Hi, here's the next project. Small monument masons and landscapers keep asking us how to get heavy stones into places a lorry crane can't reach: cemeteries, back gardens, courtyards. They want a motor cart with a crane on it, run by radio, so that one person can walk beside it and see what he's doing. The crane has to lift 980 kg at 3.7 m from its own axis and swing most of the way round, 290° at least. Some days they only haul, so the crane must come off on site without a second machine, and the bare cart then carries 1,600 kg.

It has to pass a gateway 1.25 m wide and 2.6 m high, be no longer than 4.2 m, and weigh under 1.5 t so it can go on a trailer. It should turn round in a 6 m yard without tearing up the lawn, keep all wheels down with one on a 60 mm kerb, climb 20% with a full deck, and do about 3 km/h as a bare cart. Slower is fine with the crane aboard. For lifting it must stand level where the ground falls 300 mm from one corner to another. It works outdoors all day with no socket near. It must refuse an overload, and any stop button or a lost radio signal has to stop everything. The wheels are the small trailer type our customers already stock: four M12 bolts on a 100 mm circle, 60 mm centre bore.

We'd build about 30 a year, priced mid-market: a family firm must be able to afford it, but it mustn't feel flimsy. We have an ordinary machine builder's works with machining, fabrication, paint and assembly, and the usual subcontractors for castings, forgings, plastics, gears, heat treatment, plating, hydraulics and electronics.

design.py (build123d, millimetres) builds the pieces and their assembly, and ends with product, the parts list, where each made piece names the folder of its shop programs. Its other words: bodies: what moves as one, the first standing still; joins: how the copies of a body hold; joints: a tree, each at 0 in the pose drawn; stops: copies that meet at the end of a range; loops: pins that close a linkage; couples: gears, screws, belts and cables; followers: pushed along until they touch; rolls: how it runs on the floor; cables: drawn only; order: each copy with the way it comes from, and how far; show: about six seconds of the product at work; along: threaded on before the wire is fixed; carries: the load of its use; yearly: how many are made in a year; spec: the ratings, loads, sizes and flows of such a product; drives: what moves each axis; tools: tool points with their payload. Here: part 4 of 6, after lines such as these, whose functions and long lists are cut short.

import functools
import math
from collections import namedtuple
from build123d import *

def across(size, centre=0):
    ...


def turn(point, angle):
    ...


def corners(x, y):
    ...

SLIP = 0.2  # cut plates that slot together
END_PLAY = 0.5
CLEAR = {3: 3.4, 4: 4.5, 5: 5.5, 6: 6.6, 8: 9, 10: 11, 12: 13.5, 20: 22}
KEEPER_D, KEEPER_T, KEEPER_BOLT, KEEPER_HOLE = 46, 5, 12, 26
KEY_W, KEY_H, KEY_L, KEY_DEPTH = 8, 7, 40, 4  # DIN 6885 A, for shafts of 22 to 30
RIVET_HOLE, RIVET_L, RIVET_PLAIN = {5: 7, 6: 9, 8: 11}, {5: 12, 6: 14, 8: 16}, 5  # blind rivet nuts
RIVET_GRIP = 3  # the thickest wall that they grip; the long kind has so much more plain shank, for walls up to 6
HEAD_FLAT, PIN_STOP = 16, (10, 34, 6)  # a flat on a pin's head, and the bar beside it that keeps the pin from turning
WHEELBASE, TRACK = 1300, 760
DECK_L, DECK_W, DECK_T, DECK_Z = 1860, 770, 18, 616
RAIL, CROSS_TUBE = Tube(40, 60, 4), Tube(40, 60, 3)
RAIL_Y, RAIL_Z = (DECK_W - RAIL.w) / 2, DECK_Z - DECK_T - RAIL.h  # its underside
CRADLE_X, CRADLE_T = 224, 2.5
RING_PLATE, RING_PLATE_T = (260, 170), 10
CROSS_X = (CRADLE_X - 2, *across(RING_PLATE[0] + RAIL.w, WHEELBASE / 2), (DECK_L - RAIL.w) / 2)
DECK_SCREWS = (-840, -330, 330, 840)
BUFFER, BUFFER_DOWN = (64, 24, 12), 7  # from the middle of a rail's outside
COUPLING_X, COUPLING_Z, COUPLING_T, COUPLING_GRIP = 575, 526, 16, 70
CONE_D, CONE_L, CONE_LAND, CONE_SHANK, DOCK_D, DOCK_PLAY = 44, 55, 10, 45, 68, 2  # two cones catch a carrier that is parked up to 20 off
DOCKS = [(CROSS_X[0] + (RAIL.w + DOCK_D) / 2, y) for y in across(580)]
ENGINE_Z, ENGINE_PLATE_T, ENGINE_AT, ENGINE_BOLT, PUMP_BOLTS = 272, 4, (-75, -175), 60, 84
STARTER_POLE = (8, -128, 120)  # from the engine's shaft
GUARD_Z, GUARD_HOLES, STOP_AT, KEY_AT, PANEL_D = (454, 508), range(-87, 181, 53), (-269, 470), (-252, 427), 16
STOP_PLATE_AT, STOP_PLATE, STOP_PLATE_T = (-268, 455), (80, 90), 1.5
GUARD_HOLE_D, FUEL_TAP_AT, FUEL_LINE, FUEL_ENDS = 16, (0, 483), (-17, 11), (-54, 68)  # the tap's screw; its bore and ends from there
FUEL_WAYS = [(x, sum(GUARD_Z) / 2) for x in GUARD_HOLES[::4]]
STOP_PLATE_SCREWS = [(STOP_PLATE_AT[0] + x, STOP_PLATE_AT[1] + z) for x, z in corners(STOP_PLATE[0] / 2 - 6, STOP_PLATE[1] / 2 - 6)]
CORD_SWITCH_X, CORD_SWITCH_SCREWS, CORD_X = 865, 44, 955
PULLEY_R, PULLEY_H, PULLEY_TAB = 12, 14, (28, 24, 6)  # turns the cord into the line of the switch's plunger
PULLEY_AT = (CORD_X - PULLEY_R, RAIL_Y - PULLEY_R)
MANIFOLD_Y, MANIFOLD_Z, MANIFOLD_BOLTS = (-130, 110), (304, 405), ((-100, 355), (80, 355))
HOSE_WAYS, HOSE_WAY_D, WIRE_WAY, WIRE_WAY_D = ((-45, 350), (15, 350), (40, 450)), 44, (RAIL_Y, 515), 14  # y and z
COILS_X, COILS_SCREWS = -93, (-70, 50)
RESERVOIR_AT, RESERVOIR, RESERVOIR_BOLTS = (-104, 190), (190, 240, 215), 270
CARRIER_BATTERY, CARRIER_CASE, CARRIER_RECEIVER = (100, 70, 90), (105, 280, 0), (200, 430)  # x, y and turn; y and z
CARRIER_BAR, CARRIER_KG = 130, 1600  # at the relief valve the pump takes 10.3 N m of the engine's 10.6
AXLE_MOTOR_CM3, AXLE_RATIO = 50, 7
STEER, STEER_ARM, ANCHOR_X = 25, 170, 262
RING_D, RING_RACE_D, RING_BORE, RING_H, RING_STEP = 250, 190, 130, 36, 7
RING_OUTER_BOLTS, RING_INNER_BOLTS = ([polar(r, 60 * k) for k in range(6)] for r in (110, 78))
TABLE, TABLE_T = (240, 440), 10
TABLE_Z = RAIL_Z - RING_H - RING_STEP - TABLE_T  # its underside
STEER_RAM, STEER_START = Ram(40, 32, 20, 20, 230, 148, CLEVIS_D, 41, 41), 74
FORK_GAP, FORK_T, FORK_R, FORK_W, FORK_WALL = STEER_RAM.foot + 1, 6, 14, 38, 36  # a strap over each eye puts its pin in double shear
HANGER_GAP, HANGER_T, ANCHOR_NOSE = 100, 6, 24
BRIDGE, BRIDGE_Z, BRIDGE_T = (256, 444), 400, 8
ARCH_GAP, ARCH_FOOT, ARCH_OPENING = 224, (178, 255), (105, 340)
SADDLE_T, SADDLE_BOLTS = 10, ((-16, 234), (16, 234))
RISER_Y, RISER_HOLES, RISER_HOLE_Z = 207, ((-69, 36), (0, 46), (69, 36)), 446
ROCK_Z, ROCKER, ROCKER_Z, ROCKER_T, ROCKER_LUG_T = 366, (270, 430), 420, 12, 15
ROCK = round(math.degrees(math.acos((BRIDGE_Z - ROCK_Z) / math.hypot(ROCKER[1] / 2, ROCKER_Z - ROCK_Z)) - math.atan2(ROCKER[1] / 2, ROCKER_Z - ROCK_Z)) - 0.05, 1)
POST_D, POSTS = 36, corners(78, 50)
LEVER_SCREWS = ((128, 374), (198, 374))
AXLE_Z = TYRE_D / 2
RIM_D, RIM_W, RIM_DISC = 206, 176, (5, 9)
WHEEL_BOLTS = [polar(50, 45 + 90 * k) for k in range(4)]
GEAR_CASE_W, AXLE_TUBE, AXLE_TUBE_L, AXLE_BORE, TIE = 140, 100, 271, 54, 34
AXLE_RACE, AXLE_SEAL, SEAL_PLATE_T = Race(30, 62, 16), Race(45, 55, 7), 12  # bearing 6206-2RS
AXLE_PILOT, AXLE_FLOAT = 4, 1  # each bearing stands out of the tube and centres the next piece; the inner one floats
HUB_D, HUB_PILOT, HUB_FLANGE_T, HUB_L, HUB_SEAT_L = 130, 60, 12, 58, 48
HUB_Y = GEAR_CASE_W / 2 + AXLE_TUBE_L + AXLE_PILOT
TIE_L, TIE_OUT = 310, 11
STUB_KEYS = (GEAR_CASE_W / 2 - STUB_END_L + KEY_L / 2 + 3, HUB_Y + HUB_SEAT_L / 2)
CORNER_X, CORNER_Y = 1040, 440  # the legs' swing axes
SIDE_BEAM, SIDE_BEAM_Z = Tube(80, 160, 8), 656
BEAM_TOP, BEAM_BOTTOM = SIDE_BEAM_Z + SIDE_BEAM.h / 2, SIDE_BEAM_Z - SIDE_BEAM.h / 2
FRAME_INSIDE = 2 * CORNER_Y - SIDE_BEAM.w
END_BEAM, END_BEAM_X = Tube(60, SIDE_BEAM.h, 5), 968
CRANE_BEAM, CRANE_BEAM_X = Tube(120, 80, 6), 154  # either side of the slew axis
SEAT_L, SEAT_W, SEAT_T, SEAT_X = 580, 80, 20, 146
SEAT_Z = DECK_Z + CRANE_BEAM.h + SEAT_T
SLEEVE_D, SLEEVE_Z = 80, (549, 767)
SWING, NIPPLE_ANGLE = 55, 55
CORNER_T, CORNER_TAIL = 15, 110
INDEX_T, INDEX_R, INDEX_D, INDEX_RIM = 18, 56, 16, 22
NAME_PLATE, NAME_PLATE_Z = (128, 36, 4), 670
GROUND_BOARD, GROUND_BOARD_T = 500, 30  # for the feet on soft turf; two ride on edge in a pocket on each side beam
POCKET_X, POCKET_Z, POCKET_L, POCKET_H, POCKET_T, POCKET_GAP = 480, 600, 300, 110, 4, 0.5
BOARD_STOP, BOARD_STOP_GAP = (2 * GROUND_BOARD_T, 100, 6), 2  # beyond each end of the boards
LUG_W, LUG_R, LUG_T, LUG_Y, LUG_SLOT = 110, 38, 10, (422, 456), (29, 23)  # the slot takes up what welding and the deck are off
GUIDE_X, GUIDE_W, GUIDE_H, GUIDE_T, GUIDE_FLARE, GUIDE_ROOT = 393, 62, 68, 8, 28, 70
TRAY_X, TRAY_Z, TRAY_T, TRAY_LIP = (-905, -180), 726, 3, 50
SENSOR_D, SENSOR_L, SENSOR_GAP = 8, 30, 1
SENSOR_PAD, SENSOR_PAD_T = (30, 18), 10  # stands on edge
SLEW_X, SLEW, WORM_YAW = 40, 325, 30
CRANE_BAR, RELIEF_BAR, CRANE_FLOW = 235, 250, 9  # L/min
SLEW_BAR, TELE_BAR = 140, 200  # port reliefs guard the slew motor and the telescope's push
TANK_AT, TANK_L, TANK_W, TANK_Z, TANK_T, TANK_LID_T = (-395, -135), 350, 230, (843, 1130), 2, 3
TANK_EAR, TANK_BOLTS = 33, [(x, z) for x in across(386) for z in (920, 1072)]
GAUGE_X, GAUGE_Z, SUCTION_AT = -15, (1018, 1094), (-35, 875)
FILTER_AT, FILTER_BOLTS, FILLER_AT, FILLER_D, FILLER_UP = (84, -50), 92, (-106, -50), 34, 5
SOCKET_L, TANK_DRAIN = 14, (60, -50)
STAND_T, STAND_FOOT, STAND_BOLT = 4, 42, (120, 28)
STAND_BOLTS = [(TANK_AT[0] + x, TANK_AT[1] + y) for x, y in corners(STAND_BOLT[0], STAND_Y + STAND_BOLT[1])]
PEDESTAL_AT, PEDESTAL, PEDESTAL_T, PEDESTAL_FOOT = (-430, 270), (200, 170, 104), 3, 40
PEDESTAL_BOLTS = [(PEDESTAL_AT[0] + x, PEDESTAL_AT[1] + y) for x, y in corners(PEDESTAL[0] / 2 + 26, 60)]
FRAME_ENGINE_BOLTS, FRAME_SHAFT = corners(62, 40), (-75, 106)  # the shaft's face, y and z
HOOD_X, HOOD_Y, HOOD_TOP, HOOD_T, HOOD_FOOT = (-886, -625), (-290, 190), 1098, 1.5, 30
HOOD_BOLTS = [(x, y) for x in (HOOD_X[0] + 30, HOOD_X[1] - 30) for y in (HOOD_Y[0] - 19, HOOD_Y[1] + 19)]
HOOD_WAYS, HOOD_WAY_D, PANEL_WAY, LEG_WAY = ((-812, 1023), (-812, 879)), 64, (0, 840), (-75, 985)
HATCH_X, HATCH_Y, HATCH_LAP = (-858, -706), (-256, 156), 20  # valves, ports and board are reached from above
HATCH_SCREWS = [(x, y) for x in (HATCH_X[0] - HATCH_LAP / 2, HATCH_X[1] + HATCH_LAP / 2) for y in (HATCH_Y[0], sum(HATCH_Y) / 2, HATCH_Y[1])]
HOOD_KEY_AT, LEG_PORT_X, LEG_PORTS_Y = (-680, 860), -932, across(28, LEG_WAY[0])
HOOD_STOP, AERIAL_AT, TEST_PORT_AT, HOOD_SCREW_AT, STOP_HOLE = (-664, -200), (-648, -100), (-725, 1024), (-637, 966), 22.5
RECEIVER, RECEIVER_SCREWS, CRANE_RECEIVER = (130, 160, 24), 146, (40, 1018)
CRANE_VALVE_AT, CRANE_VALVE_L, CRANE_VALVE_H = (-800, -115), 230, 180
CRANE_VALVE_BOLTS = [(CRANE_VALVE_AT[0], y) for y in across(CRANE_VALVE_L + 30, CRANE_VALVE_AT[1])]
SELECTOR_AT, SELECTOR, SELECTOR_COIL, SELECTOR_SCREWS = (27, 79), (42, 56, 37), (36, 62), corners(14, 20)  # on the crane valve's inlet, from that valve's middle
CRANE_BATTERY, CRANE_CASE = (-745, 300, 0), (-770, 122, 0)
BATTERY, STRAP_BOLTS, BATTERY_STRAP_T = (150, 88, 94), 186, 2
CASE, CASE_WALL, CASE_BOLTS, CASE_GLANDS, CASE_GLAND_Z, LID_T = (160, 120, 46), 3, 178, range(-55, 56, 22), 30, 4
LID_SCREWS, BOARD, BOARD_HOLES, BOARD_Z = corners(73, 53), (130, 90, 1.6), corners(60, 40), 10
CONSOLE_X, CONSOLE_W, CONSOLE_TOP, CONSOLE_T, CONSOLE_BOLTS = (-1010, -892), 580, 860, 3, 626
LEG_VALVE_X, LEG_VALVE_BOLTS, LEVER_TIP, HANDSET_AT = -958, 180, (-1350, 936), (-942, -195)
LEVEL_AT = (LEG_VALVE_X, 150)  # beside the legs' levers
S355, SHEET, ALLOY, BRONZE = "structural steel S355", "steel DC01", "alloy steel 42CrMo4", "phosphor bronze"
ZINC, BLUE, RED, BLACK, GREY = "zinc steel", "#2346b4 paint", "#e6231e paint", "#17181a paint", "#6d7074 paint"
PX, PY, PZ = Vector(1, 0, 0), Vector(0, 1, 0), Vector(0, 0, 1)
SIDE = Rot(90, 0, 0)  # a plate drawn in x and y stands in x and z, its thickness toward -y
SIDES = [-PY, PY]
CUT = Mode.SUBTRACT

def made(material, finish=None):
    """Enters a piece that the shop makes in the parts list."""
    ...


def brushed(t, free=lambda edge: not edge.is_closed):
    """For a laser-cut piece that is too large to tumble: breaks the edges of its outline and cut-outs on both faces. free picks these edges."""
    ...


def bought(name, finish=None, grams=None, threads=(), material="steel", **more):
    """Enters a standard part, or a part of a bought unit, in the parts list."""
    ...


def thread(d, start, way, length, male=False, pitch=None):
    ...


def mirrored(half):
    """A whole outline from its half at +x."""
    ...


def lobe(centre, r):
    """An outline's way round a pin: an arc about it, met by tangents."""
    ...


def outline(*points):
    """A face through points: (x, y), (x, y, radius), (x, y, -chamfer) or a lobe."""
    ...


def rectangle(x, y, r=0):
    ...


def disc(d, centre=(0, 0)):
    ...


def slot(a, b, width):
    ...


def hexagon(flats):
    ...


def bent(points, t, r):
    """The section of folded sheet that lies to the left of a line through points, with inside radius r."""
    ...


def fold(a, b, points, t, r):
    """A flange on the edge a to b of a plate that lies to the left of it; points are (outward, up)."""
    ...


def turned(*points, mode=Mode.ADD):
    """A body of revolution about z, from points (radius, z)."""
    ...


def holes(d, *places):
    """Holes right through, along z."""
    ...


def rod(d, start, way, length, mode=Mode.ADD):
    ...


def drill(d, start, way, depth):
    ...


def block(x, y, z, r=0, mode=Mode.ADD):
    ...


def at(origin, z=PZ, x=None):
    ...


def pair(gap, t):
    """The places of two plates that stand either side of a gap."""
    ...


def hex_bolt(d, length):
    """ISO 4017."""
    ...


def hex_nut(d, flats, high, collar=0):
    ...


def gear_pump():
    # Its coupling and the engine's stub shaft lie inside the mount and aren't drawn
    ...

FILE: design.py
# ---- Power pack


def case_bolts(place):
    return [tuple(p + d for p, d in zip(place, turn((x, 0), place[2]))) for x in across(CASE_BOLTS)]


def strap_bolts(place):
    return [tuple(p + d for p, d in zip(place, turn((x, 0), place[2]))) for x in across(STRAP_BOLTS)]


def hat(span, low, top, foot, t, r):
    """A top-hat section of that outer span, its feet on low."""
    a, b = span
    return bent([(b + foot, low + t), (b, low + t), (b, top), (a, top), (a, low + t), (a - foot, low + t)], t, r)


@made(SHEET, BLACK)
@brushed(TANK_T)
def make_tank_shell():
    half, top = TANK_L / 2, TANK_Z[1] - TANK_LID_T
    with BuildPart() as shell:
        extrude(Plane.XZ * bent([(-half, top), (-half, TANK_Z[0]), (half, TANK_Z[0]), (half, top)], TANK_T, 6), TANK_W / 2 - TANK_T, both=True)
        holes(FILLER_D + SLIP, TANK_DRAIN)
    return shell.part


def tank_side(d, *ports):
    with BuildPart() as side:
        extrude(rectangle(across(TANK_L + 2 * TANK_EAR), (TANK_Z[0] - 3, TANK_Z[1] - TANK_LID_T), 14), TANK_T)
        holes(CLEAR[8], *TANK_BOLTS)
        holes(d, *ports)
    return side.part


@made(SHEET, BLACK)
@brushed(TANK_T)
def make_tank_front():
    return tank_side(CLEAR[10], *((GAUGE_X, z) for z in GAUGE_Z))


@made(SHEET, BLACK)
@brushed(TANK_T)
def make_tank_back():
    return tank_side(22, SUCTION_AT)


@made(S355, BLACK)
@brushed(TANK_LID_T)
def make_tank_lid():
    with BuildPart() as lid:
        extrude(rectangle(across(TANK_L - 2), across(TANK_W - 2), 3), TANK_LID_T)
        holes(66, FILTER_AT)
        holes(RIVET_HOLE[8], *((x, FILTER_AT[1]) for x in across(FILTER_BOLTS, FILTER_AT[0])))
        holes(FILLER_D + SLIP, FILLER_AT)
    return lid.part


@made(S355, BLACK)
@brushed(STAND_T)
def make_tank_stand():
    half, out, top = TANK_L / 2 + 1, 10 + STAND_T, TANK_Z[1] - 25
    foot = STAND_BOLT[0] + 25
    with BuildPart() as stand:
        extrude(outline(*mirrored([(foot, TRAY_Z + out), (foot, TANK_Z[0] - 32, 10), (half + TANK_EAR - 2, TANK_Z[0] + 8, 10), (half + TANK_EAR - 2, top, 6), (half, top, 6), (half, TANK_Z[0], 8)])), STAND_T)
        fold((-foot, TRAY_Z + out), (foot, TRAY_Z + out), [(out, 0), (out, STAND_FOOT)], STAND_T, 10)
        block(across(2 * foot - 70), (TRAY_Z + 40, TANK_Z[0] - 22), (0, STAND_T), 10, CUT)
        holes(CLEAR[8], *TANK_BOLTS)
        for x in across(2 * STAND_BOLT[0]):
            drill(CLEAR[8], (x, TRAY_Z, STAND_BOLT[1]), PY, STAND_T)
    return stand.part


@bought("tank-top return filter 10 um, 40 L/min", "cast aluminium", 900, material="aluminium")
def make_return_filter():
    with BuildPart() as head:
        extrude(outline(lobe((-FILTER_BOLTS / 2, 0), 11), lobe((0, 0), 40), lobe((FILTER_BOLTS / 2, 0), 11), lobe((0, 0), 40)), 8)
        turned((0, -140), (31, -140, 8), (31, 0), (34, 0), (34, 52), (37, 52), (37, 62, -2), (12, 64), (12, 72), (0, 72))
        rod(30, (0, 0, 32), -PY, 62)
        rod(20, (0, -55, 32), -PY, 34)
        rod(20, (0, -79, 32), -PZ, 80)
        holes(CLEAR[8], *((x, 0) for x in across(FILTER_BOLTS)))
    return head.part


@bought("weld-in hose union DIN 2353, 22 mm", BLACK, 45)
def make_suction_tail():
    with BuildPart() as tail:
        extrude(hexagon(27), 10)
        rod(22 - SLIP, (0, 0, 0), -PZ, 8)
        holes(14, (0, 0))
    return tail.part


@bought("weld-in socket M24 x 1.5", BLACK, 45, [thread(24, (0, 0, 0), -PZ, SOCKET_L, pitch=1.5)])
def make_filler_neck():
    with BuildPart() as neck:
        extrude(disc(FILLER_D), -SOCKET_L)
        holes(24, (0, 0))
    return neck.part


@bought("filler breather cap M24 x 1.5", "chrome", 180, [thread(24, (0, 0, 0), -PZ, 12, male=True, pitch=1.5)])
def make_filler_cap():
    with BuildPart() as cap:
        turned((0, -12), (12, -12), (12, 0), (26, 0), (26, 14), (33, 14), (33, 50, 10), (0, 54))
        with PolarLocations(36, 12):
            with Locations((0, 0, 30)):
                Cylinder(5, 40, mode=CUT)
    return cap.part


@bought("magnetic drain plug DIN 910 M24 x 1.5 with its seal", ZINC, 80, [thread(24, (0, 0, 0), -PZ, 12, male=True, pitch=1.5)])
def make_drain_plug():
    with BuildPart() as plug:
        extrude(hexagon(22), 13)
        turned((0, -12), (12, -12, -0.8), (12, 0), (14.5, 0), (14.5, 4), (0, 4))
    return plug.part


@bought("oil level gauge, 76 mm centres", "#c9303a plastic", 60, material="PA6")
def make_level_gauge():
    with BuildPart() as gauge:
        extrude(slot((0, GAUGE_Z[0]), (0, GAUGE_Z[1]), 22), 14)
        holes(CLEAR[10], *((0, z) for z in GAUGE_Z))
    return gauge.part


@bought("hollow bolt M10 x 25 with its two seals", ZINC, 20, [thread(10, (0, 0, 0), -PZ, 25, male=True)])
def make_gauge_bolt():
    with BuildPart() as bolt:
        add(hex_bolt(10, 25))
        drill(4, (0, 0, -25), PZ, 20)
        drill(3, (0, -5, -7), PY, 10)
    return bolt.part


@bought("weld nut DIN 929 M10", BLACK, 10, [thread(10, (0, 0, 0), PZ, 8)])
def make_weld_nut():
    return hex_nut(10, 17, 8)


@made(S355, BLACK)
def make_pedestal():
    long, wide, high = PEDESTAL
    with BuildPart() as pedestal:
        extrude(Plane.XZ * hat(across(long), 0, high, PEDESTAL_FOOT, PEDESTAL_T, 8), wide / 2, both=True)
        holes(CLEAR[8], *FRAME_ENGINE_BOLTS, *((x - PEDESTAL_AT[0], y - PEDESTAL_AT[1]) for x, y in PEDESTAL_BOLTS))
    return pedestal.part


FRAME_ENGINE = "petrol engine 4.8 kW at 3600 rpm, level shaft, pump mount, 12 V key starter and 10 A alternator"
FRAME_PUMP_HOLES = [(x, *FRAME_SHAFT) for x in across(PUMP_BOLTS)]


@bought(FRAME_ENGINE, "cast aluminium", 12500, [*(thread(8, (x, y, 0), PZ, 18) for x, y in FRAME_ENGINE_BOLTS), *(thread(8, p, PY, 18) for p in FRAME_PUMP_HOLES)], "aluminium")
def make_frame_engine():
    with BuildPart() as engine:
        extrude(Plane.XZ * outline((-80, 0), (80, 0), (88, 90), (180, 130), (150, 205), (50, 205), (-95, 205, 50), (-95, 30)), -FRAME_SHAFT[0], both=True)
        for x, y in FRAME_ENGINE_BOLTS:
            drill(8, (x, y, 0), PZ, 18)
        for p in FRAME_PUMP_HOLES:
            drill(8, p, PY, 18)
    return engine.part


@bought(FRAME_ENGINE, "#c8202a paint", 1500)
def make_frame_engine_cowl():
    with BuildPart() as cowl:
        extrude(Plane.XZ.offset(FRAME_SHAFT[0]) * outline(lobe((0, FRAME_SHAFT[1]), 99), (150, 120, 15), (140, 205, 15)), -30)
        rod(160, (0, 30 - FRAME_SHAFT[0], FRAME_SHAFT[1]), PY, 24)
        fillet(cowl.edges().group_by(Axis.Y)[-1], 14)
    return cowl.part


@bought(FRAME_ENGINE, "#eeeeea paint", 1600)
def make_fuel_tank():
    with BuildPart() as tank:
        block((-105, 90), (-100, 110), (205, 346), 30)
        fillet(tank.edges().group_by(Axis.Z)[-1], 24)
        rod(60, (-8, 10, 346), PZ, 18)
    return tank.part


@bought(FRAME_ENGINE, BLACK, 1900)
def make_frame_muffler():
    with BuildPart() as muffler:
        block((96, 200), (-100, 105), (205, 296), 16)
        fillet(muffler.edges().group_by(Axis.Z)[-1], 10)
    return muffler.part


@bought("gear pump 2.7 cm3, 9 L/min, 250 bar, with coupling", "cast aluminium", 2100, material="aluminium")
def make_frame_pump():
    return gear_pump()


# ---- Controls


@made(SHEET, BLACK)
@brushed(HOOD_T)
def make_hood():
    with BuildPart() as hood:
        extrude(Plane.YZ.offset(HOOD_X[0]) * hat(HOOD_Y, TRAY_Z, HOOD_TOP, HOOD_FOOT, HOOD_T, 4), HOOD_X[1] - HOOD_X[0])
        holes(CLEAR[8], *HOOD_BOLTS)
        holes(STOP_HOLE, HOOD_STOP)
        holes(CLEAR[6], AERIAL_AT)
        for x, z in HOOD_WAYS:
            drill(HOOD_WAY_D, (x, HOOD_Y[0], z), PY, HOOD_T)
        for d, (x, z) in ((12.5, TEST_PORT_AT), (PANEL_D + 0.5, HOOD_KEY_AT), (RIVET_HOLE[6], HOOD_SCREW_AT)):
            drill(d, (x, HOOD_Y[0], z), PY, HOOD_T)
        block(HATCH_X, HATCH_Y, (HOOD_TOP - HOOD_T, HOOD_TOP), 15, CUT)
        holes(RIVET_HOLE[6], *HATCH_SCREWS)
    return hood.part


@made(SHEET, BLACK)
@brushed(HOOD_T)
def make_hatch():
    with BuildPart() as hatch:
        extrude(rectangle(*((a - HATCH_LAP, b + HATCH_LAP) for a, b in (HATCH_X, HATCH_Y)), 10), HOOD_T)
        holes(CLEAR[6], *HATCH_SCREWS)
    return hatch.part


@made(SHEET, BLACK)
@brushed(HOOD_T)
def make_hood_front():
    (a, b), top = HOOD_Y, HOOD_TOP - HOOD_T
    with BuildPart() as panel:
        extrude(outline((a + HOOD_T, TRAY_Z + 1), (b - HOOD_T, TRAY_Z + 1), (b - HOOD_T, top, 4), (a + HOOD_T, top, 4)), HOOD_T)
        holes(HOOD_WAY_D, PANEL_WAY)
    return panel.part


@made(SHEET, BLACK)
@brushed(HOOD_T)
def make_hood_panel():
    """The rear one, which carries the receiver."""
    with BuildPart() as panel:
        add(make_hood_front.blank())
        holes(HOOD_WAY_D, LEG_WAY)
        holes(20, CRANE_RECEIVER)
        holes(RIVET_HOLE[5], *((y, CRANE_RECEIVER[1]) for y in across(RECEIVER_SCREWS, CRANE_RECEIVER[0])))
    return panel.part


def rubber_grommet(d, t, wall):
    """For a hole of d in sheet of t, whose outside is z = 0."""
    r = d / 2
    with BuildPart() as grommet:
        turned((r - wall, -t - 3, 1), (r + 0.3 * wall, -t - 3), (r + 0.3 * wall, -t), (r, -t), (r, 0), (r + wall, 0), (r + wall, 4, 2), (r - wall, 4, 2))
    return grommet.part


@bought("rubber grommet 64 mm", "black rubber", 30, material="rubber EPDM")
def make_grommet():
    return rubber_grommet(HOOD_WAY_D, HOOD_T, 5)


@bought("rubber grommet 44 mm", "black rubber", 14, material="rubber EPDM")
def make_hose_grommet():
    return rubber_grommet(HOSE_WAY_D, CRADLE_T, 4)


@bought("rubber grommet 16 mm", "black rubber", 2, material="rubber NBR")
def make_fuel_grommet():
    return rubber_grommet(GUARD_HOLE_D, CRADLE_T, 3)


@bought("rubber grommet 14 mm", "black rubber", 2, material="rubber EPDM")
def make_wire_grommet():
    return rubber_grommet(WIRE_WAY_D, CRADLE_T, 3)


@bought("pressure test coupling M12 x 1", ZINC, 70, [thread(12, (0, 0, 0), -PZ, 10, male=True, pitch=1)])
def make_test_port():
    with BuildPart() as port:
        extrude(hexagon(27), 8)
        turned((0, -10), (6, -10), (6, 0), (10, 0), (10, 34, -2), (0, 34))
    return port.part


@bought("whip aerial 433 MHz, M6 stud", "black plastic", 30, [thread(6, (0, 0, 0), -PZ, 8, male=True)])
def make_aerial():
    with BuildPart() as aerial:
        turned((0, -8), (3, -8), (3, 0), (8, 0), (8, 14), (3.5, 26), (3, 130, 2), (0, 130))
    return aerial.part


STOP_BUTTON = "emergency stop button 22 mm, 2 NC, 12 V 16 A"


@bought(STOP_BUTTON, "red plastic", 40, [thread(22, (0, 0, 0), -PZ, 14, male=True, pitch=1.5)], "PA6")
def make_stop_head():
    with BuildPart() as head:
        turned((0, -14), (11, -14), (11, 0), (15, 0), (15, 14), (11, 14), (11, 22), (18, 24), (18, 38, 6), (0, 40))
    return head.part


@bought(STOP_BUTTON, "yellow plastic", 45, [thread(22, (0, 0, 0), -PZ, 14, pitch=1.5)], "PA6")
def make_stop_contacts():
    with BuildPart() as contacts:
        block(across(36), across(32), (-40, 0), 4)
        drill(22, (0, 0, 0), -PZ, 14)
    return contacts.part


@bought(STOP_BUTTON, "yellow plastic", 5, material="PA6")
def make_stop_collar():
    with BuildPart() as collar:
        turned((15, 0), (21, 0), (21, 10, -3), (15, 10))
    return collar.part


PANEL_THREAD = [thread(PANEL_D, (0, 0, 0), -PZ, 14, male=True, pitch=1)]
LINK = "round connector M16, 7 poles, 14 A, IP67, with a bridging cap on each half"


@bought("key switch, 16 mm, 12 V 20 A, IP65", "chrome", 60, PANEL_THREAD)
def make_key_switch():
    with BuildPart() as switch:
        turned((0, -34), (7, -34), (7, -14), (PANEL_D / 2, -14), (PANEL_D / 2, 0), (11, 0), (11, 5, -2), (0, 5))
        block(across(3), across(18), (5, 22), 1)
    return switch.part


@bought(LINK, "black plastic", 30, PANEL_THREAD, "PA6")
def make_link_socket():
    """Joins the stop loops and the bus of both machines."""
    with BuildPart() as socket:
        turned((0, -24), (7, -24), (7, -14), (PANEL_D / 2, -14), (PANEL_D / 2, 0), (11, 0), (11, 3), (7, 3), (7, 8), (7.5, 8), (7, 14), (0, 14))
    return socket.part


@bought(LINK, "black plastic", 50, material="PA6")
def make_link_plug():
    with BuildPart() as plug:
        turned((7.05, 3), (11, 3), (11, 32, -2), (6, 46), (0, 46), (0, 14), (7.55, 14), (7.55, 7.9), (7.05, 7.9))
    return plug.part


@bought("panel nut M16 x 1", ZINC, 6, [thread(PANEL_D, (0, 0, 0), PZ, 4, pitch=1)])
def make_panel_nut():
    with BuildPart() as nut:
        extrude(hexagon(20), 4)
        holes(PANEL_D, (0, 0))
    return nut.part


@bought("radio receiver 433 MHz, proportional, 12 V 0.3 A, 100 m range, with two monitored stop relays of 10 A in series, IEC 60204-32", "#b81e2c plastic", 600, material="PA6")
def make_receiver():
    wide, high, deep = RECEIVER
    with BuildPart() as case:
        block(across(wide), across(high), (0, deep), 8)
        fillet(case.edges().group_by(Axis.Z)[-1], 4)
        block(across(RECEIVER_SCREWS + 14), across(24), (0, 4), 5)
        holes(CLEAR[5], *((x, 0) for x in across(RECEIVER_SCREWS)))
    return case.part


HANDSET = "radio handset with six levers, switch for carrier, legs and crane, latching emergency stop and its own 7.2 V pack"


@bought(HANDSET, "#d8b020 plastic", 1400, material="PA6")
def make_handset():
    with BuildPart() as handset:
        extrude(Plane.XZ * outline((-46, 0, 4), (46, 0, 4), (46, 56, 8), (10, 78, 10), (-24, 62, 10)), 85, both=True)
        for y in range(-62, 63, 25):
            rod(8, (8, y, 70), PZ, 20)
    return handset.part


@bought(HANDSET, "red plastic", 20, material="PA6")
def make_handset_stop():
    """On the handset's far end. Pressed, it lets the stop relays of both receivers drop, as a lost signal does."""
    with BuildPart() as button:
        turned((0, 0), (11, 0), (11, 10), (15, 12), (15, 21, 4), (0, 23))
    return button.part


SELECTOR_HOLES = [(SELECTOR_AT[0] + x, SELECTOR_AT[1] + y, CRANE_VALVE_H) for x, y in SELECTOR_SCREWS]


@bought(f"valve bank, inlet with dump valve, {RELIEF_BAR} bar relief and a face for a selector, 3 proportional sections, the slew's with both ports open to tank at rest, port reliefs of {SLEW_BAR} and {TELE_BAR} bar, coils 12 V 1.5 A, hand levers for emergencies",
        BLACK, 9300, [thread(5, hole, -PZ, 12) for hole in SELECTOR_HOLES], "cast iron")
def make_crane_valve():
    with BuildPart() as valve:
        block(across(100), across(CRANE_VALVE_L), (0, CRANE_VALVE_H), 4)
        block(across(40), across(CRANE_VALVE_L + 54), (0, 6), 6)
        for y in range(-75, 76, 50):
            rod(42, (-70, y, 55), PX, 140)
            rod(24, (-68, y, 130), PX, 18)
            rod(8, (-60, y, 130), PZ, 100)
        holes(CLEAR[8], *((0, y) for y in across(CRANE_VALVE_L + 30)))
        for hole in SELECTOR_HOLES:
            drill(5, hole, -PZ, 12)
    return valve.part


@bought("flanged solenoid diverter valve 3/2, 315 bar, 25 L/min, spring return, coil 12 V 1.5 A", BLACK, 900)
def make_selector_valve():
    """Takes the oil behind the dump valve. At rest it passes all to the crane's sections; with current, all to the port on its top, which feeds the legs' hand valve."""
    (wide, long, high), (coil_d, coil_l) = SELECTOR, SELECTOR_COIL
    with BuildPart() as valve:
        block(across(wide), across(long), (0, high), 3)
        rod(coil_d, (0, -long / 2, high / 2), -PY, coil_l)
        holes(CLEAR[5], *SELECTOR_SCREWS)
    return valve.part


@bought("valve bank, 4 lever sections, 250 bar", BLACK, 7000, [thread(8, (0, y, 0), -PZ, 18) for y in across(LEG_VALVE_BOLTS)], "cast iron")
def make_leg_valve():
    """Hangs from z = 0."""
    reach = Vector(LEVER_TIP[0] - LEG_VALVE_X, 0, LEVER_TIP[1] - CONSOLE_TOP + CONSOLE_T) - Vector(-60, 0, -50)
    with BuildPart() as valve:
        block(across(80), across(LEG_VALVE_BOLTS + 40), (-80, 0), 4)
        for y in range(-75, 76, 50):
            rod(30, (-40, y, -50), -PX, 30)
            rod(9, (-60, y, -50), reach, reach.length - 10)
            rod(26, Vector(-60, y, -50) + reach, -reach, 55)
        for y in across(LEG_VALVE_BOLTS):
            drill(8, (0, y, 0), -PZ, 18)
    return valve.part


@bought("bull's eye spirit level 30 mm, rings at 1 and 3 degrees, adjustable, M6 stud", "chrome", 25, [thread(6, (0, 0, 0), -PZ, 10, male=True)], "aluminium")
def make_spirit_level():
    """The legs are set by it before a lift."""
    with BuildPart() as level:
        turned((0, -10), (3, -10, -0.6), (3, 0), (15, 0), (15, 12, -1), (12, 12), (12, 11), (0, 11))
    return level.part


@made(S355, ZINC)
@brushed(CONSOLE_T)
def make_console():
    x0, x1 = CONSOLE_X
    with BuildPart() as console:
        extrude(Plane.YZ.offset(x0) * hat(across(CONSOLE_W), BEAM_TOP, CONSOLE_TOP, 38, CONSOLE_T, 8), x1 - x0)
        holes(CLEAR[8], *((-END_BEAM_X, y) for y in across(CONSOLE_BOLTS)), *((LEG_VALVE_X, y) for y in across(LEG_VALVE_BOLTS)))
        holes(CLEAR[6], LEVEL_AT)
        extrude(Pos(0, 0, CONSOLE_TOP) * slot(*((LEG_PORT_X, y) for y in LEG_PORTS_Y), 28), -CONSOLE_T, mode=CUT)
        extrude(Plane.XZ * slot((x0 + 36, BEAM_TOP + 62), (x1 - 36, BEAM_TOP + 62), 52), CONSOLE_W, both=True, mode=CUT)
    return console.part


@bought("lead battery 12 V 9 Ah with 15 A fuse", "black plastic", 3200, material="PP")
def make_battery():
    long, wide, high = BATTERY
    with BuildPart() as cell:
        block(across(long), across(wide), (0, high), 4)
        fillet(cell.edges().group_by(Axis.Z)[-1], 3)
        for x in across(long - 30):
            block(across(14, x), (wide / 2 - 20, wide / 2 - 6), (high, high + 12))
    return cell.part


@made(SHEET, ZINC)
def make_battery_strap():
    """Two lips keep the battery from sliding out sideways."""
    t, (long, wide, high) = BATTERY_STRAP_T, BATTERY
    side = wide / 2 + t + SLIP
    with BuildPart() as strap:
        extrude(Plane.XZ * hat(across(long + 2 * t + 2 * SLIP), 0, high + t, 26, t, 2), 15, both=True)
        extrude(Plane.YZ * bent([(side, high - 16), (side, high + t), (-side, high + t), (-side, high - 16)], t, 2), 15, both=True)
        holes(CLEAR[6], *((x, 0) for x in across(STRAP_BOLTS)))
    return strap.part


BOARD_CASE = "die-cast enclosure 160 x 120 x 50, IP66, with six cable glands"


@bought(BOARD_CASE, GREY, 420, [*(thread(3, (x, y, BOARD_Z), -PZ, 7) for x, y in BOARD_HOLES), *(thread(4, (x, y, CASE[2]), -PZ, 12) for x, y in LID_SCREWS)], "aluminium")
def make_board_case():
    long, wide, high = CASE
    with BuildPart() as case:
        block(across(long), across(wide), (0, high), 7)
        block(across(CASE_BOLTS + 16), across(26), (0, 4), 6)
        block(across(long - 2 * CASE_WALL), across(wide - 2 * CASE_WALL), (CASE_WALL, high), 4, CUT)
        for x, y in BOARD_HOLES:
            rod(7, (x, y, 0), PZ, BOARD_Z)
            drill(3, (x, y, BOARD_Z), -PZ, 7)
        for x, y in LID_SCREWS:
            rod(11, (x, y, 0), PZ, high)
            drill(4, (x, y, high), -PZ, 12)
        for x in CASE_GLANDS:
            rod(19, (x, -wide / 2, CASE_GLAND_Z), -PY, 14)
            drill(11, (x, CASE_WALL - wide / 2, CASE_GLAND_Z), -PY, 20)
        holes(CLEAR[6], *((x, 0) for x in across(CASE_BOLTS)))
    return case.part


@bought(BOARD_CASE, GREY, 190, material="aluminium")
def make_board_case_lid():
    with BuildPart() as lid:
        block(across(CASE[0]), across(CASE[1]), (0, LID_T), 7)
        holes(CLEAR[4], *LID_SCREWS)
    return lid.part


@made("FR4", "green plastic")
def make_driver_board():
    """Reads the receiver and switches eight solenoids; one on each machine."""
    with BuildPart() as board:
        extrude(rectangle(across(BOARD[0]), across(BOARD[1])), BOARD[2])
        holes(3.2, *BOARD_HOLES)
    return board.part


# ---- Where each copy stands, what it is joined to, and the order of assembly
places, bodies, groups, tyres = {}, {"chassis": []}, [], []
joins, joints, stops, loops, couples, drives = [], [], [], [], [], []


class Group:
    """Pieces that are put together in one frame; each put() is a step of the order."""

    def __init__(self, name, body, frame=Pos()):
        self.name, self.body, self.frame, self.steps, self.copies = name, body, frame, [], []

    def point(self, *point):
        return [round(v, 3) for v in (self.frame * Pos(*point)).position]

    def way(self, way, frame=None):
        frame = frame or self.frame
        return [round(v, 6) for v in (frame * Pos(way)).position - frame.position]

    def put(self, piece, *spots, way=None, travel=60, body=None, unit=False, weld=(), **more):
        """Places a copy at each spot. It comes from way (one for all, or one for each; else along its own z).
        unit: it comes with the step before. weld: to all these copies. seam, press, crimp, snap, rests: to one of these each."""
        names, fixed = [], {kind: more.pop(kind) for kind in ("seam", "press", "crimp", "snap", "rests") if kind in more}
        for k, spot in enumerate(spots):
            places.setdefault(piece, []).append(self.frame * spot)
            name = f"{piece}-{len(places[piece])}"
            bodies.setdefault(body or self.body, []).append(name)
            joins.extend([name, other, "weld"] for other in weld)
            joins.extend([name, others[k % len(others)], "weld" if kind == "seam" else kind] for kind, others in fixed.items())
            come = self.way(PZ, self.frame * spot) if way is None else self.way(way[k] if isinstance(way, list) else way)
            if unit or k and self.steps[-1].get("from") == come:
                self.steps[-1]["put"].append(name)
            else:
                self.steps.append({"put": [name], "from": come, "travel": travel, **more} if self.steps else {"put": [name]})
            names.append(name)
        self.copies += names
        return names

    def fit(self, other, way, travel, **more):
        """Brings in a group that was built aside."""
        groups.append({"group": other.name, "steps": other.steps})
        step = {"from": self.way(way), "travel": travel, **more} if self.steps else {}
        self.steps.append({"put": ["@" + other.name], **step})
        self.copies += other.copies

    def rivet_nuts(self, d, wall, into, *spots):
        """Of the kind whose grip suits that wall."""
        self.put(f"{'Long rivet' if wall > RIVET_GRIP else 'Rivet'} nut m{d}", *spots, travel=RIVET_L[d] + RIVET_GRIP + 4, crimp=into)

    def pin_stop(self, piece, face, way, flat, reach, weld):
        """The bar beside the head of a pin that goes into face along way."""
        self.put(piece, at(Vector(face) + flat * (reach + SLIP), -way, flat), travel=20, weld=weld)

    def sensor(self, pad, steel):
        """A proximity switch and its lock nut in a pad; what it sees lies so far before the pad."""
        hole = pad * Pos(0, SENSOR_PAD[1] / 2, 0)
        self.put("Leg sensor", hole * Pos(0, 0, SENSOR_GAP - steel), travel=40)
        self.put("Thin nut m8", hole * Pos(0, 0, SENSOR_PAD_T), travel=30)
        return self.frame * hole * Pos(0, 0, SENSOR_GAP - steel)

    def pin(self, piece, centre, way, grip, body=None, flat=None):
        """A headed pin that goes in along way, and its keeper and bolt."""
        start = Vector(centre) - way * ((grip + END_PLAY) / 2)
        pin = self.put(piece, at(start, way, flat), way=-way, travel=grip + 10, body=body)
        self.put("Keeper", at(start + way * (grip + END_PLAY), way), travel=20, body=body)
        self.put("Bolt m12x20", at(start + way * (grip + END_PLAY + KEEPER_T), way), travel=30, body=body)
        return pin

    def clevis(self, piece, centre, way, grip, body):
        """A headed pin that goes in along way, and its circlip."""
        start = Vector(centre) - way * ((grip + END_PLAY) / 2)
        pin = self.put(piece, at(start, way), way=-way, travel=grip + 12, body=body)
        self.put("Clevis circlip", at(start + way * (grip + END_PLAY + 0.05), way), travel=8, body=body, snap=pin)

    def joint(self, name, kind, on, moves, point, axis, limits=None, **more):
        joints.append({"name": name, "type": kind, "on": on, "moves": moves, "at": self.point(*point), "axis": self.way(axis), **({"range": limits} if limits else {}), **more})

    def ram(self, name, piece, foot, head, pin_way, on, pushes, stroke, way, travel, start=0, **more):
        """A cylinder between two pins: the barrel swings on one body, and the rod's eye closes the loop."""
        run = (Vector(head) - Vector(foot)).normalized()
        spot = at(foot, run, pin_way.cross(run))
        barrel = self.put(f"{piece} barrel", spot, way=way, travel=travel, body=f"{name} barrel", **more)
        piston = self.put(f"{piece} rod", spot * Pos(0, 0, start), unit=True, body=f"{name} rod")
        self.joint(f"{name} foot", "hinge", on, f"{name} barrel", foot, pin_way)
        self.joint(f"{name} stroke", "slide", f"{name} barrel", f"{name} rod", foot, run, [-start, stroke - start])
        loops.append({"between": [f"{name} rod", pushes], "at": self.point(*head), "axis": self.way(pin_way)})
        return barrel + piston, spot


def drive(joint, by, rated, peak, speed):
    # The axles and the slew have a brake; the cylinders hold by their valves
    drives.append({"joint": joint, "by": by, "rated": round(rated), "peak": round(peak), "speed": round(speed, 1), "brake": True})


def force(ram, bar):
    return bar / 10 * math.pi * ram.bore ** 2 / 4


def pull(ram, bar):
    return force(ram, bar) * (1 - (ram.rod / ram.bore) ** 2)


def pace(ram):
    """The speed, in mm/s, at which the frame's pump drives a rod out."""
    return CRANE_FLOW * 1e6 / 60 / (math.pi * ram.bore ** 2 / 4)


def lever(hinge, foot, head):
    """The arm of a cylinder about a hinge, in metres."""
    run = (Vector(head) - Vector(foot)).normalized()
    return (Vector(foot) - Vector(hinge)).cross(run).length / 1000


def axle_frame(end):
    return Pos(end * WHEELBASE / 2, 0, 0) * Rot(0, 0, 90 - 90 * end)


def build_axle(name, end, body):
    """A differential between two ribbed tubes, each with a stub axle in two bearings."""
    g = Group(f"{name} axle", body, axle_frame(end))
    case = g.put("Axle gear case", Pos(0, 0, AXLE_Z))
    sides = [(side, f"{name} {'far' if side == end else 'near'} wheel", at((0, 0, AXLE_Z), PY * side, -PX * side)) for side in (-1, 1)]
    for side, wheel, spot in sides:
        output = g.put("Axle gear output", spot * Pos(0, 0, GEAR_CASE_W / 2), unit=True, body=wheel)
        g.joint(wheel, "hinge", body, wheel, (0, side * TRACK / 2, AXLE_Z), PY * end)
        torque = 0.85 * AXLE_MOTOR_CM3 * CARRIER_BAR / (20 * math.pi) * AXLE_RATIO / 2
        drive(wheel, case + output, torque, torque, 266)  # never both at once: this torque at half the speed with the motors in parallel, this speed at half the torque in series
    for side, wheel, spot in sides:
        h = Group(f"{wheel} tube", body, g.frame * spot)
        h.put("Axle tube", Pos(0, 0, GEAR_CASE_W / 2))
        stub = h.put("Stub axle", Pos(), travel=400, body=wheel)
        for z, way in ((GEAR_CASE_W / 2 - AXLE_PILOT, -PZ), (HUB_Y - AXLE_RACE.width, PZ)):
            h.put("Axle bearing inner", Pos(0, 0, z), way=way, travel=80, body=wheel, press=stub)
            h.put("Axle bearing outer", Pos(0, 0, z), unit=True)
        keys = [at((AXLE_RACE.bore / 2 - KEY_DEPTH, 0, z), PX, PY) for z in STUB_KEYS]
        h.put("Axle key", keys[0], travel=20, body=wheel)
        g.fit(h, PY * side, 80)
        h.steps = g.steps
        h.put("Axle key", keys[1], travel=20, body=wheel)
        face = HUB_Y - AXLE_PILOT + SEAL_PLATE_T
        plate = h.put("Seal plate", Pos(0, 0, HUB_Y - AXLE_PILOT))
        h.put("Axle seal", Pos(0, 0, HUB_Y + 1), press=plate)
        h.put("Tie rod", *(Pos(x, y, face + TIE_OUT) for x, y in corners(TIE, TIE)), travel=320)
        h.put("Lock nut", *(Pos(x, y, face) for x, y in corners(TIE, TIE)), travel=20)
        h.put("Hub", Pos(0, 0, HUB_Y), body=wheel)
        h.put("Keeper", Pos(0, 0, HUB_Y + HUB_SEAT_L), body=wheel)
        h.put("Bolt m12x20", Pos(0, 0, HUB_Y + HUB_SEAT_L + KEEPER_T), body=wheel)
    return g, sides


def fork_place(x, end):
    """A steering fork on the anchor or the turntable: on top at the rear, underneath in front."""
    return Pos(x, -STEER_ARM, TABLE_Z + TABLE_T * (end < 0)) * Rot(0, 90 + 90 * end, 0)


def build_bridge(name, end, body):
    """MAG welded, zinc plated after welding. The rear one carries its turntable on two risers."""
    g = Group(f"{name} bridge", body, axle_frame(end))
    top = g.put("Bridge top", Pos(0, 0, BRIDGE_Z - BRIDGE_T))
    arches = g.put("Arch", *(at((x, 0, 0), PX, PY) for x in (-ARCH_GAP / 2 - BRIDGE_T, ARCH_GAP / 2)), way=-PZ, weld=top)
    g.put("Saddle", *(Rot(0, 0, angle) * Pos(0, 0, AXLE_Z + AXLE_TUBE / 2) for angle in (0, 180)), way=-PZ, weld=arches)
    if end < 0:
        table = g.put("Turntable", Pos(0, 0, TABLE_Z), weld=g.put("Riser", *pair(2 * RISER_Y, BRIDGE_T), way=PZ, weld=top))
        g.put("Steering fork", fork_place(0, end), weld=table)
    else:
        g.pin_stop("Pin stop", (ARCH_GAP / 2 + BRIDGE_T, 0, ROCK_Z), -PX, PY, HEAD_FLAT, arches[1:])
    lever_frame = at((ARCH_GAP / 2 + BRIDGE_T, 0, 0), PX, PY)
    g.put("Brake lever", lever_frame)
    g.put("Button screw", *(lever_frame * Pos(y, z, 3) for y, z in LEVER_SCREWS))
    return g, top

def build_yoke(body):
    """The front turntable, with the lugs on which its axle rocks."""
    g, r = (Group(name, body, axle_frame(1)) for name in ("yoke", "rocker"))
    table = g.put("Turntable", Pos(0, 0, TABLE_Z))
    g.put("Post", *(Pos(x, y, ROCKER_Z + ROCKER_T) for x, y in POSTS), way=-PZ, weld=table)
    g.put("Steering fork", fork_place(0, 1), weld=table)
    plate = r.put("Rocker plate", Pos(0, 0, ROCKER_Z))
    spots = [at((side * (ARCH_GAP / 2 - END_PLAY - ROCKER_LUG_T), 0, 0), PX * side, PY * side) for side in (-1, 1)]
    r.put("Rocker bush", *(s * Pos(0, ROCK_Z, 0) for s in spots), press=r.put("Rocker lug", *spots, way=-PZ, weld=plate))
    g.fit(r, -PZ, 40)
    g.put("Cap screw m12x30", *(at((x, y, ROCKER_Z), -PZ) for x, y in POSTS))
    return g, plate


def build_running_gear(top, name, end):
    table = f"{name} turntable"
    body = "front axle" if end > 0 else table
    g = Group(name, "chassis", axle_frame(end))
    g.steps = top.steps
    g.put("Ring outer", Pos(0, 0, RAIL_Z), way=-PZ)
    g.put("Ring inner", Pos(0, 0, RAIL_Z), unit=True, body=table)
    g.put("Cap screw m10x25", *(Pos(x, y, RAIL_Z + RING_PLATE_T) for x, y in RING_OUTER_BOLTS))
    axle, sides = build_axle(name, end, body)
    bridge, bridge_top = build_bridge(name, end, body)
    axle.fit(bridge, PZ, 100)
    axle.put("Cap screw m10x25", *(Pos(x, side * y, AXLE_Z + AXLE_TUBE / 2 + SADDLE_T) for side in (-1, 1) for x, y in SADDLE_BOLTS), travel=40)
    upper, rocker = build_yoke(table) if end > 0 else (axle, None)
    g.fit(upper, -PZ, 100)
    g.put("Cap screw m10x50", *(Pos(x, y, RAIL_Z - RING_STEP) for x, y in RING_INNER_BOLTS), body=table)
    forks = [fork_place(x, end) for x in (ANCHOR_X - WHEELBASE / 2, 0)]
    foot, head = (tuple((fork * Pos(0, 0, FORK_GAP / 2)).position) for fork in forks)
    cylinder, _ = g.ram(f"{name} steering ram", "Steering", foot, head, PZ, "chassis", table, STEER_RAM.stroke, PX, 60, STEER_START, path=[g.way(PX * 60), g.way(-PY * 120)])
    for fork, on in zip(forks, ("chassis", table)):
        g.clevis("Steering pin", (fork * Pos(0, 0, (FORK_GAP + FORK_T - TABLE_T) / 2)).position, -PZ, TABLE_T + FORK_GAP + FORK_T, on)
    g.joint(f"{name} steering", "hinge", "chassis", table, (0, 0, RAIL_Z), PZ, [-STEER, STEER])
    drive(f"{name} steering", cylinder, pull(STEER_RAM, CARRIER_BAR) * STEER_ARM / 1000, force(STEER_RAM, CARRIER_BAR) * STEER_ARM / 1000, 20)
    if end > 0:
        g.fit(axle, -PZ, 120)
        g.pin("Rocker pin", (0, 0, ROCK_Z), -PX, ARCH_GAP + 2 * BRIDGE_T, body=body, flat=PY)
        g.joint("pendulum", "hinge", table, body, (0, 0, ROCK_Z), PX, [-ROCK, ROCK], holds_by="load")  # nothing holds it: it follows the ground
        stops.extend({"joint": "pendulum", "at": angle, "between": bridge_top + rocker} for angle in (-ROCK, ROCK))
    for side, wheel, spot in sides:
        g.put("Rim", spot * Pos(0, 0, TRACK / 2), travel=160, body=wheel)
        tyres.append([wheel, *g.put("Tyre", at((0, side * TRACK / 2, AXLE_Z), PY * end, PZ), unit=True, body=wheel)])
        g.put("Bolt m12x16", *(spot * Pos(x, y, TRACK / 2 + RIM_DISC[1]) for x, y in WHEEL_BOLTS), travel=120, body=wheel)


def build_carrier(g):
    """The frame is MAG welded and hot-dip galvanised; then the engine bay is filled from above."""
    f, z = Group("carrier frame", "chassis"), RAIL_Z + RAIL.h / 2
    rails = f.put("Rail", Pos(0, -RAIL_Y, z))
    tubes = {end * x: f.put("Cross tube", Pos(end * x, 0, z) * Rot(0, 0, 90), way=PY, weld=rails) for end in (-1, 1) for x in CROSS_X}
    rails += f.put("Rail", Pos(0, RAIL_Y, z) * Rot(0, 0, 180), way=PY, weld=sum(tubes.values(), []))
    for end in (-1, 1):
        f.put("Ring plate", Pos(end * WHEELBASE / 2, 0, RAIL_Z), way=-PZ, weld=tubes[end * CROSS_X[1]] + tubes[end * CROSS_X[2]])
        f.put("Coupling plate", *(Pos(end * COUPLING_X, side * (DECK_W + COUPLING_T) / 2, COUPLING_Z) * Rot(0, 0, 90 - 90 * end) * Pos(0, COUPLING_T / 2, 0) * SIDE for side in (-1, 1)), way=SIDES, seam=rails)
    cradle = f.put("Cradle", Pos(), way=-PZ, weld=tubes[-CROSS_X[0]] + tubes[CROSS_X[0]])
    floor = f.put("Engine plate", Pos(0, 0, ENGINE_Z - ENGINE_PLATE_T), way=-PY, travel=DECK_W + 20, weld=cradle)
    for piece in ("Side guard", "Guard rail"):
        f.put(piece, *pair(DECK_W, CRADLE_T), way=SIDES, weld=cradle)
    for end in (-1, 1):
        lane = Rot(0, 0, 90 - 90 * end) * Pos(0, -STEER_ARM, 0)
        hangers = f.put("Steering hanger", *(lane * spot for spot in pair(HANGER_GAP, HANGER_T)), way=-PZ, travel=110, weld=tubes[end * CROSS_X[0]] + tubes[end * CROSS_X[1]])
        anchor = f.put("Steering anchor", lane * Pos(ANCHOR_X, 0, TABLE_Z), way=-PZ, weld=cradle + hangers)
        f.put("Steering fork", axle_frame(end) * fork_place(ANCHOR_X - WHEELBASE / 2, end), travel=110, weld=anchor)
    f.put("Dock sleeve", *(Pos(x, y, DECK_Z - 1 - CONE_L) for x, y in DOCKS), weld=tubes[CROSS_X[0]])
    pulleys = [Pos(end * PULLEY_AT[0], side * PULLEY_AT[1], RAIL_Z - PULLEY_TAB[2]) * Rot(0, 0, 90 - 90 * end) for end, side in CORNERS]
    f.put("Pulley tab", *pulleys, way=-PZ, seam=rails)
    g.fit(f, PZ, 0)
    for y, rail in zip(across(2 * RAIL_Y), rails):
        g.rivet_nuts(6, RAIL.wall, [rail], *(Pos(x, y, DECK_Z - DECK_T) for x in DECK_SCREWS))
        g.rivet_nuts(5, RAIL.wall, [rail], *(at((x, y, RAIL_Z), -PZ) for end in (-1, 1) for x in across(CORD_SWITCH_SCREWS, end * CORD_SWITCH_X)))
        buffer = at((0, math.copysign(DECK_W / 2, y), z - BUFFER_DOWN), PY * y, PX)
        g.rivet_nuts(6, RAIL.wall, [rail], buffer)
        g.put("Rail buffer", buffer)
        g.put("Cap screw m6x20", buffer * Pos(0, 0, 5))
    g.rivet_nuts(8, ENGINE_PLATE_T, floor, *(Pos(RESERVOIR_AT[0], y, ENGINE_Z) for y in across(RESERVOIR_BOLTS, RESERVOIR_AT[1])))
    g.rivet_nuts(6, ENGINE_PLATE_T, floor, *(Pos(x, y, ENGINE_Z) for x, y in case_bolts(CARRIER_CASE) + strap_bolts(CARRIER_BATTERY)))
    g.put("Wire grommet", *(at((end * CRADLE_X, side * WIRE_WAY[0], WIRE_WAY[1]), PX * end) for end, side in CORNERS), travel=15)
    g.put("Hose grommet", at((CRADLE_X, *HOSE_WAYS[0]), PX), at((-CRADLE_X, *HOSE_WAYS[2]), -PX), travel=15)

    m = Group("manifold", "chassis", Pos(-CRADLE_X, 0, 0))
    m.put("Manifold", Pos())
    m.put("Manifold coils", Pos())
    m.put("Cap screw m6x35", *(Pos(COILS_X, y, MANIFOLD_Z[1] + 26) for y in COILS_SCREWS))
    g.fit(m, -PX, 60)
    g.put("Bolt m8x16", *(at((CRADLE_T - CRADLE_X, y, z), PX) for y, z in MANIFOLD_BOLTS))
    receiver(g, at((CRADLE_X - CRADLE_T, *CARRIER_RECEIVER), -PX, -PY), CRADLE_T, cradle)
    engine = Pos(*ENGINE_AT, ENGINE_Z)
    g.put("Carrier engine", engine, travel=360)
    for part in ("Carrier engine cowl", "Carrier muffler"):
        g.put(part, engine, unit=True)
    g.put("Starter boot", engine * at(STARTER_POLE, -PX), unit=True)
    g.put("Bolt m8x16", *(engine * at((x, y, -ENGINE_PLATE_T), -PZ) for x, y in corners(ENGINE_BOLT, ENGINE_BOLT)), travel=120)
    pump(g, "Carrier pump", engine * Rot(180, 0, 0))
    g.put("Reservoir", Pos(*RESERVOIR_AT, ENGINE_Z), travel=360)
    g.put("Bolt m8x25", *(Pos(RESERVOIR_AT[0], y, ENGINE_Z + 6) for y in across(RESERVOIR_BOLTS, RESERVOIR_AT[1])))
    battery(g, CARRIER_BATTERY, ENGINE_Z, "Cap screw m6x20")
    board_case(g, "carrier", CARRIER_CASE, ENGINE_Z, "Cap screw m6x20")
    panel_t = CRADLE_T + STOP_PLATE_T
    for side, plate, piece in zip((-1, 1), pair(DECK_W + 2 * CRADLE_T, STOP_PLATE_T), ("Key switch", "Link socket")):
        stop, key, *screws = (at((x, side * (DECK_W / 2 + panel_t), z), PY * side, PX) for x, z in (STOP_AT, KEY_AT, *STOP_PLATE_SCREWS))
        g.put("Stop plate", plate, way=PY * side)
        g.put("Cap screw m4x12", *screws)
        stop_button(g, stop, panel_t)
        panel_part(g, piece, key, panel_t)
    guard = pair(DECK_W, CRADLE_T)[0] * Pos(0, 0, CRADLE_T)
    g.put("Fuel grommet", *(guard * Pos(*way) for way in FUEL_WAYS), travel=15)
    g.put("Fuel tap", guard * Pos(*FUEL_TAP_AT))
    g.put("Cap screw m4x12", guard * Pos(*FUEL_TAP_AT, 3))
    g.put("Link plug", key, snap=["Link socket-1"])
    for end, side in CORNERS:
        switch = Pos(end * CORD_SWITCH_X, side * RAIL_Y, RAIL_Z) * Rot(0, 0, 90 - 90 * end)
        g.put("Cord switch", switch, way=-PZ)
        g.put("Cap screw m5x45", *(switch * at((x, 0, -28), -PZ) for x in across(CORD_SWITCH_SCREWS)))
    g.put("Cord pulley", *(spot * Rot(180, 0, 0) for spot in pulleys))
    g.put("Cap screw m6x20", *(spot * at((0, 0, -PULLEY_H), -PZ) for spot in pulleys))
    build_running_gear(g, "rear", -1)
    build_running_gear(g, "front", 1)
    g.put("Load plate", Pos(0, 0, DECK_Z - DECK_T))
    g.put("Sunk screw m6x35", *(Pos(x, y, DECK_Z) for x in DECK_SCREWS for y in across(2 * RAIL_Y)))


def couple_frame(g):
    """Four pins tie the crane frame to the carrier."""
    for end, side in CORNERS:
        g.put("Coupling pin", at((end * COUPLING_X, side * (DECK_W / 2 + COUPLING_T + COUPLING_GRIP), COUPLING_Z), PY * side), travel=110)


CORNERS = [(-1, -1), (-1, 1), (1, -1), (1, 1)]


def corner_frame(end, side):
    """At a swing axis, x pointing away from the frame."""
    return Pos(end * CORNER_X, side * CORNER_Y, 0) * Rot(0, 0, 90 - 90 * end)


def spread_sensor(corner, hand):
    """It sees the index pin in the hole of the spread leg."""
    return corner * Rot(0, 0, hand * SWING) * at((-INDEX_R - INDEX_D / 2 - SENSOR_GAP, 0, BEAM_TOP + CORNER_T + INDEX_T / 2), -PX)


def build_frame():
    """MAG welded in a jig, bored, and painted; then bushes and rivet nuts go in."""
    g, crosswise, index = Group("crane frame", "chassis"), Rot(0, 0, 90), {}
    beams = g.put("Side beam", Pos(0, -CORNER_Y, SIDE_BEAM_Z))
    cross = g.put("End beam", *(Pos(x, 0, SIDE_BEAM_Z) * crosswise for x in across(2 * END_BEAM_X)), way=PY, weld=beams)
    halves = [Pos(SLEW_X, 0, 0) * Rot(0, 0, angle) for angle in (180, 0)]
    middle = g.put("Crane beam", *(half * Pos(CRANE_BEAM_X, 0, DECK_Z + CRANE_BEAM.h / 2) * crosswise for half in halves), way=PY, weld=beams)
    beams += g.put("Side beam", Pos(0, CORNER_Y, SIDE_BEAM_Z), way=PY, weld=cross + middle)
    g.put("Crane seat", *(half * Pos(SEAT_X, 0, SEAT_Z - SEAT_T) for half in halves), seam=middle)
    g.put("Dock cone", *(at((x, y, DECK_Z), -PZ) for x, y in DOCKS), way=PX, weld=middle[1:])
    tray = g.put("Tray", Pos(0, 0, TRAY_Z), travel=100, weld=beams)
    for side, beam in zip((-1, 1), beams):
        outside = side * (CORNER_Y + SIDE_BEAM.w / 2)
        g.put("Name plate", at((0, outside, NAME_PLATE_Z), PY * side, PX), weld=[beam])
        g.put("Board pocket", Pos(POCKET_X, outside, POCKET_Z) * Rot(0, 0, 90 - 90 * side), way=PY * side, weld=[beam])
        ends = across(GROUND_BOARD + 2 * BOARD_STOP_GAP + BOARD_STOP[2], POCKET_X)
        g.put("Board stop", *(at((x, outside, POCKET_Z + POCKET_H / 2), PX, PY * side) for x in ends), way=PY * side, weld=[beam])
        g.put("Coupling lug", *(Pos(x, side * (y + LUG_T / 2) + LUG_T / 2, COUPLING_Z) * SIDE for x in across(2 * COUPLING_X) for y in LUG_Y), way=-PZ, weld=[beam])
        g.put("Guide tab", *(Pos(x, side * FRAME_INSIDE / 2, BEAM_BOTTOM) * Rot(0, 0, 90 - 90 * side) for x in across(2 * GUIDE_X)), way=-PY * side, weld=[beam])
    sleeves = []
    for end, side in CORNERS:
        corner, beam, hand = corner_frame(end, side), [beams[side > 0]], end * side
        sleeve = g.put("Corner sleeve", corner * Pos(0, 0, SLEEVE_Z[0]) * Rot(0, 0, hand * NIPPLE_ANGLE), way=PX * end)
        lying = lambda z, t: corner * Pos(0, 0, z + t / 2) * Rot(90 - 90 * hand, 0, 0) * Pos(0, 0, -t / 2)
        plates = g.put("Corner plate", lying(BEAM_TOP, CORNER_T), lying(BEAM_BOTTOM - CORNER_T, CORNER_T), way=[PZ, -PZ], weld=beam + sleeve + [cross[end > 0]])[:1]
        index[end, side] = plates + g.put("Index sector", lying(BEAM_TOP + CORNER_T, INDEX_T), way=PZ, weld=plates + sleeve)
        g.put("Fishplate", corner * at((0, hand * SIDE_BEAM.w / 2, SIDE_BEAM_Z), PY * hand, PX), weld=beam + sleeve)
        sleeves.append((corner, hand, sleeve))
    for corner, hand, sleeve in sleeves:
        g.put("Swing bush", corner * at((0, 0, SLEEVE_Z[1])), corner * at((0, 0, SLEEVE_Z[0]), -PZ), press=sleeve)
        g.put("Grease nipple", corner * Rot(0, 0, hand * NIPPLE_ANGLE) * at((SLEEVE_D / 2, 0, sum(SLEEVE_Z) / 2), PX), travel=20)
        g.put("Leg sensor", spread_sensor(corner, hand), travel=40)
        g.put("Thin nut m8", spread_sensor(corner, hand) * Pos(0, 0, INDEX_RIM - INDEX_D / 2 - SENSOR_GAP), travel=30)
    g.rivet_nuts(8, TRAY_T, tray, *(Pos(x, y, TRAY_Z) for x, y in STAND_BOLTS + PEDESTAL_BOLTS + HOOD_BOLTS + CRANE_VALVE_BOLTS))
    g.rivet_nuts(6, TRAY_T, tray, *(Pos(x, y, TRAY_Z) for x, y in case_bolts(CRANE_CASE) + strap_bolts(CRANE_BATTERY)))
    g.rivet_nuts(8, END_BEAM.wall, cross[:1], *(Pos(-END_BEAM_X, y, BEAM_TOP) for y in across(CONSOLE_BOLTS)))
    return g, index


leg_rams, sensors, leg_frames = {}, {}, {}
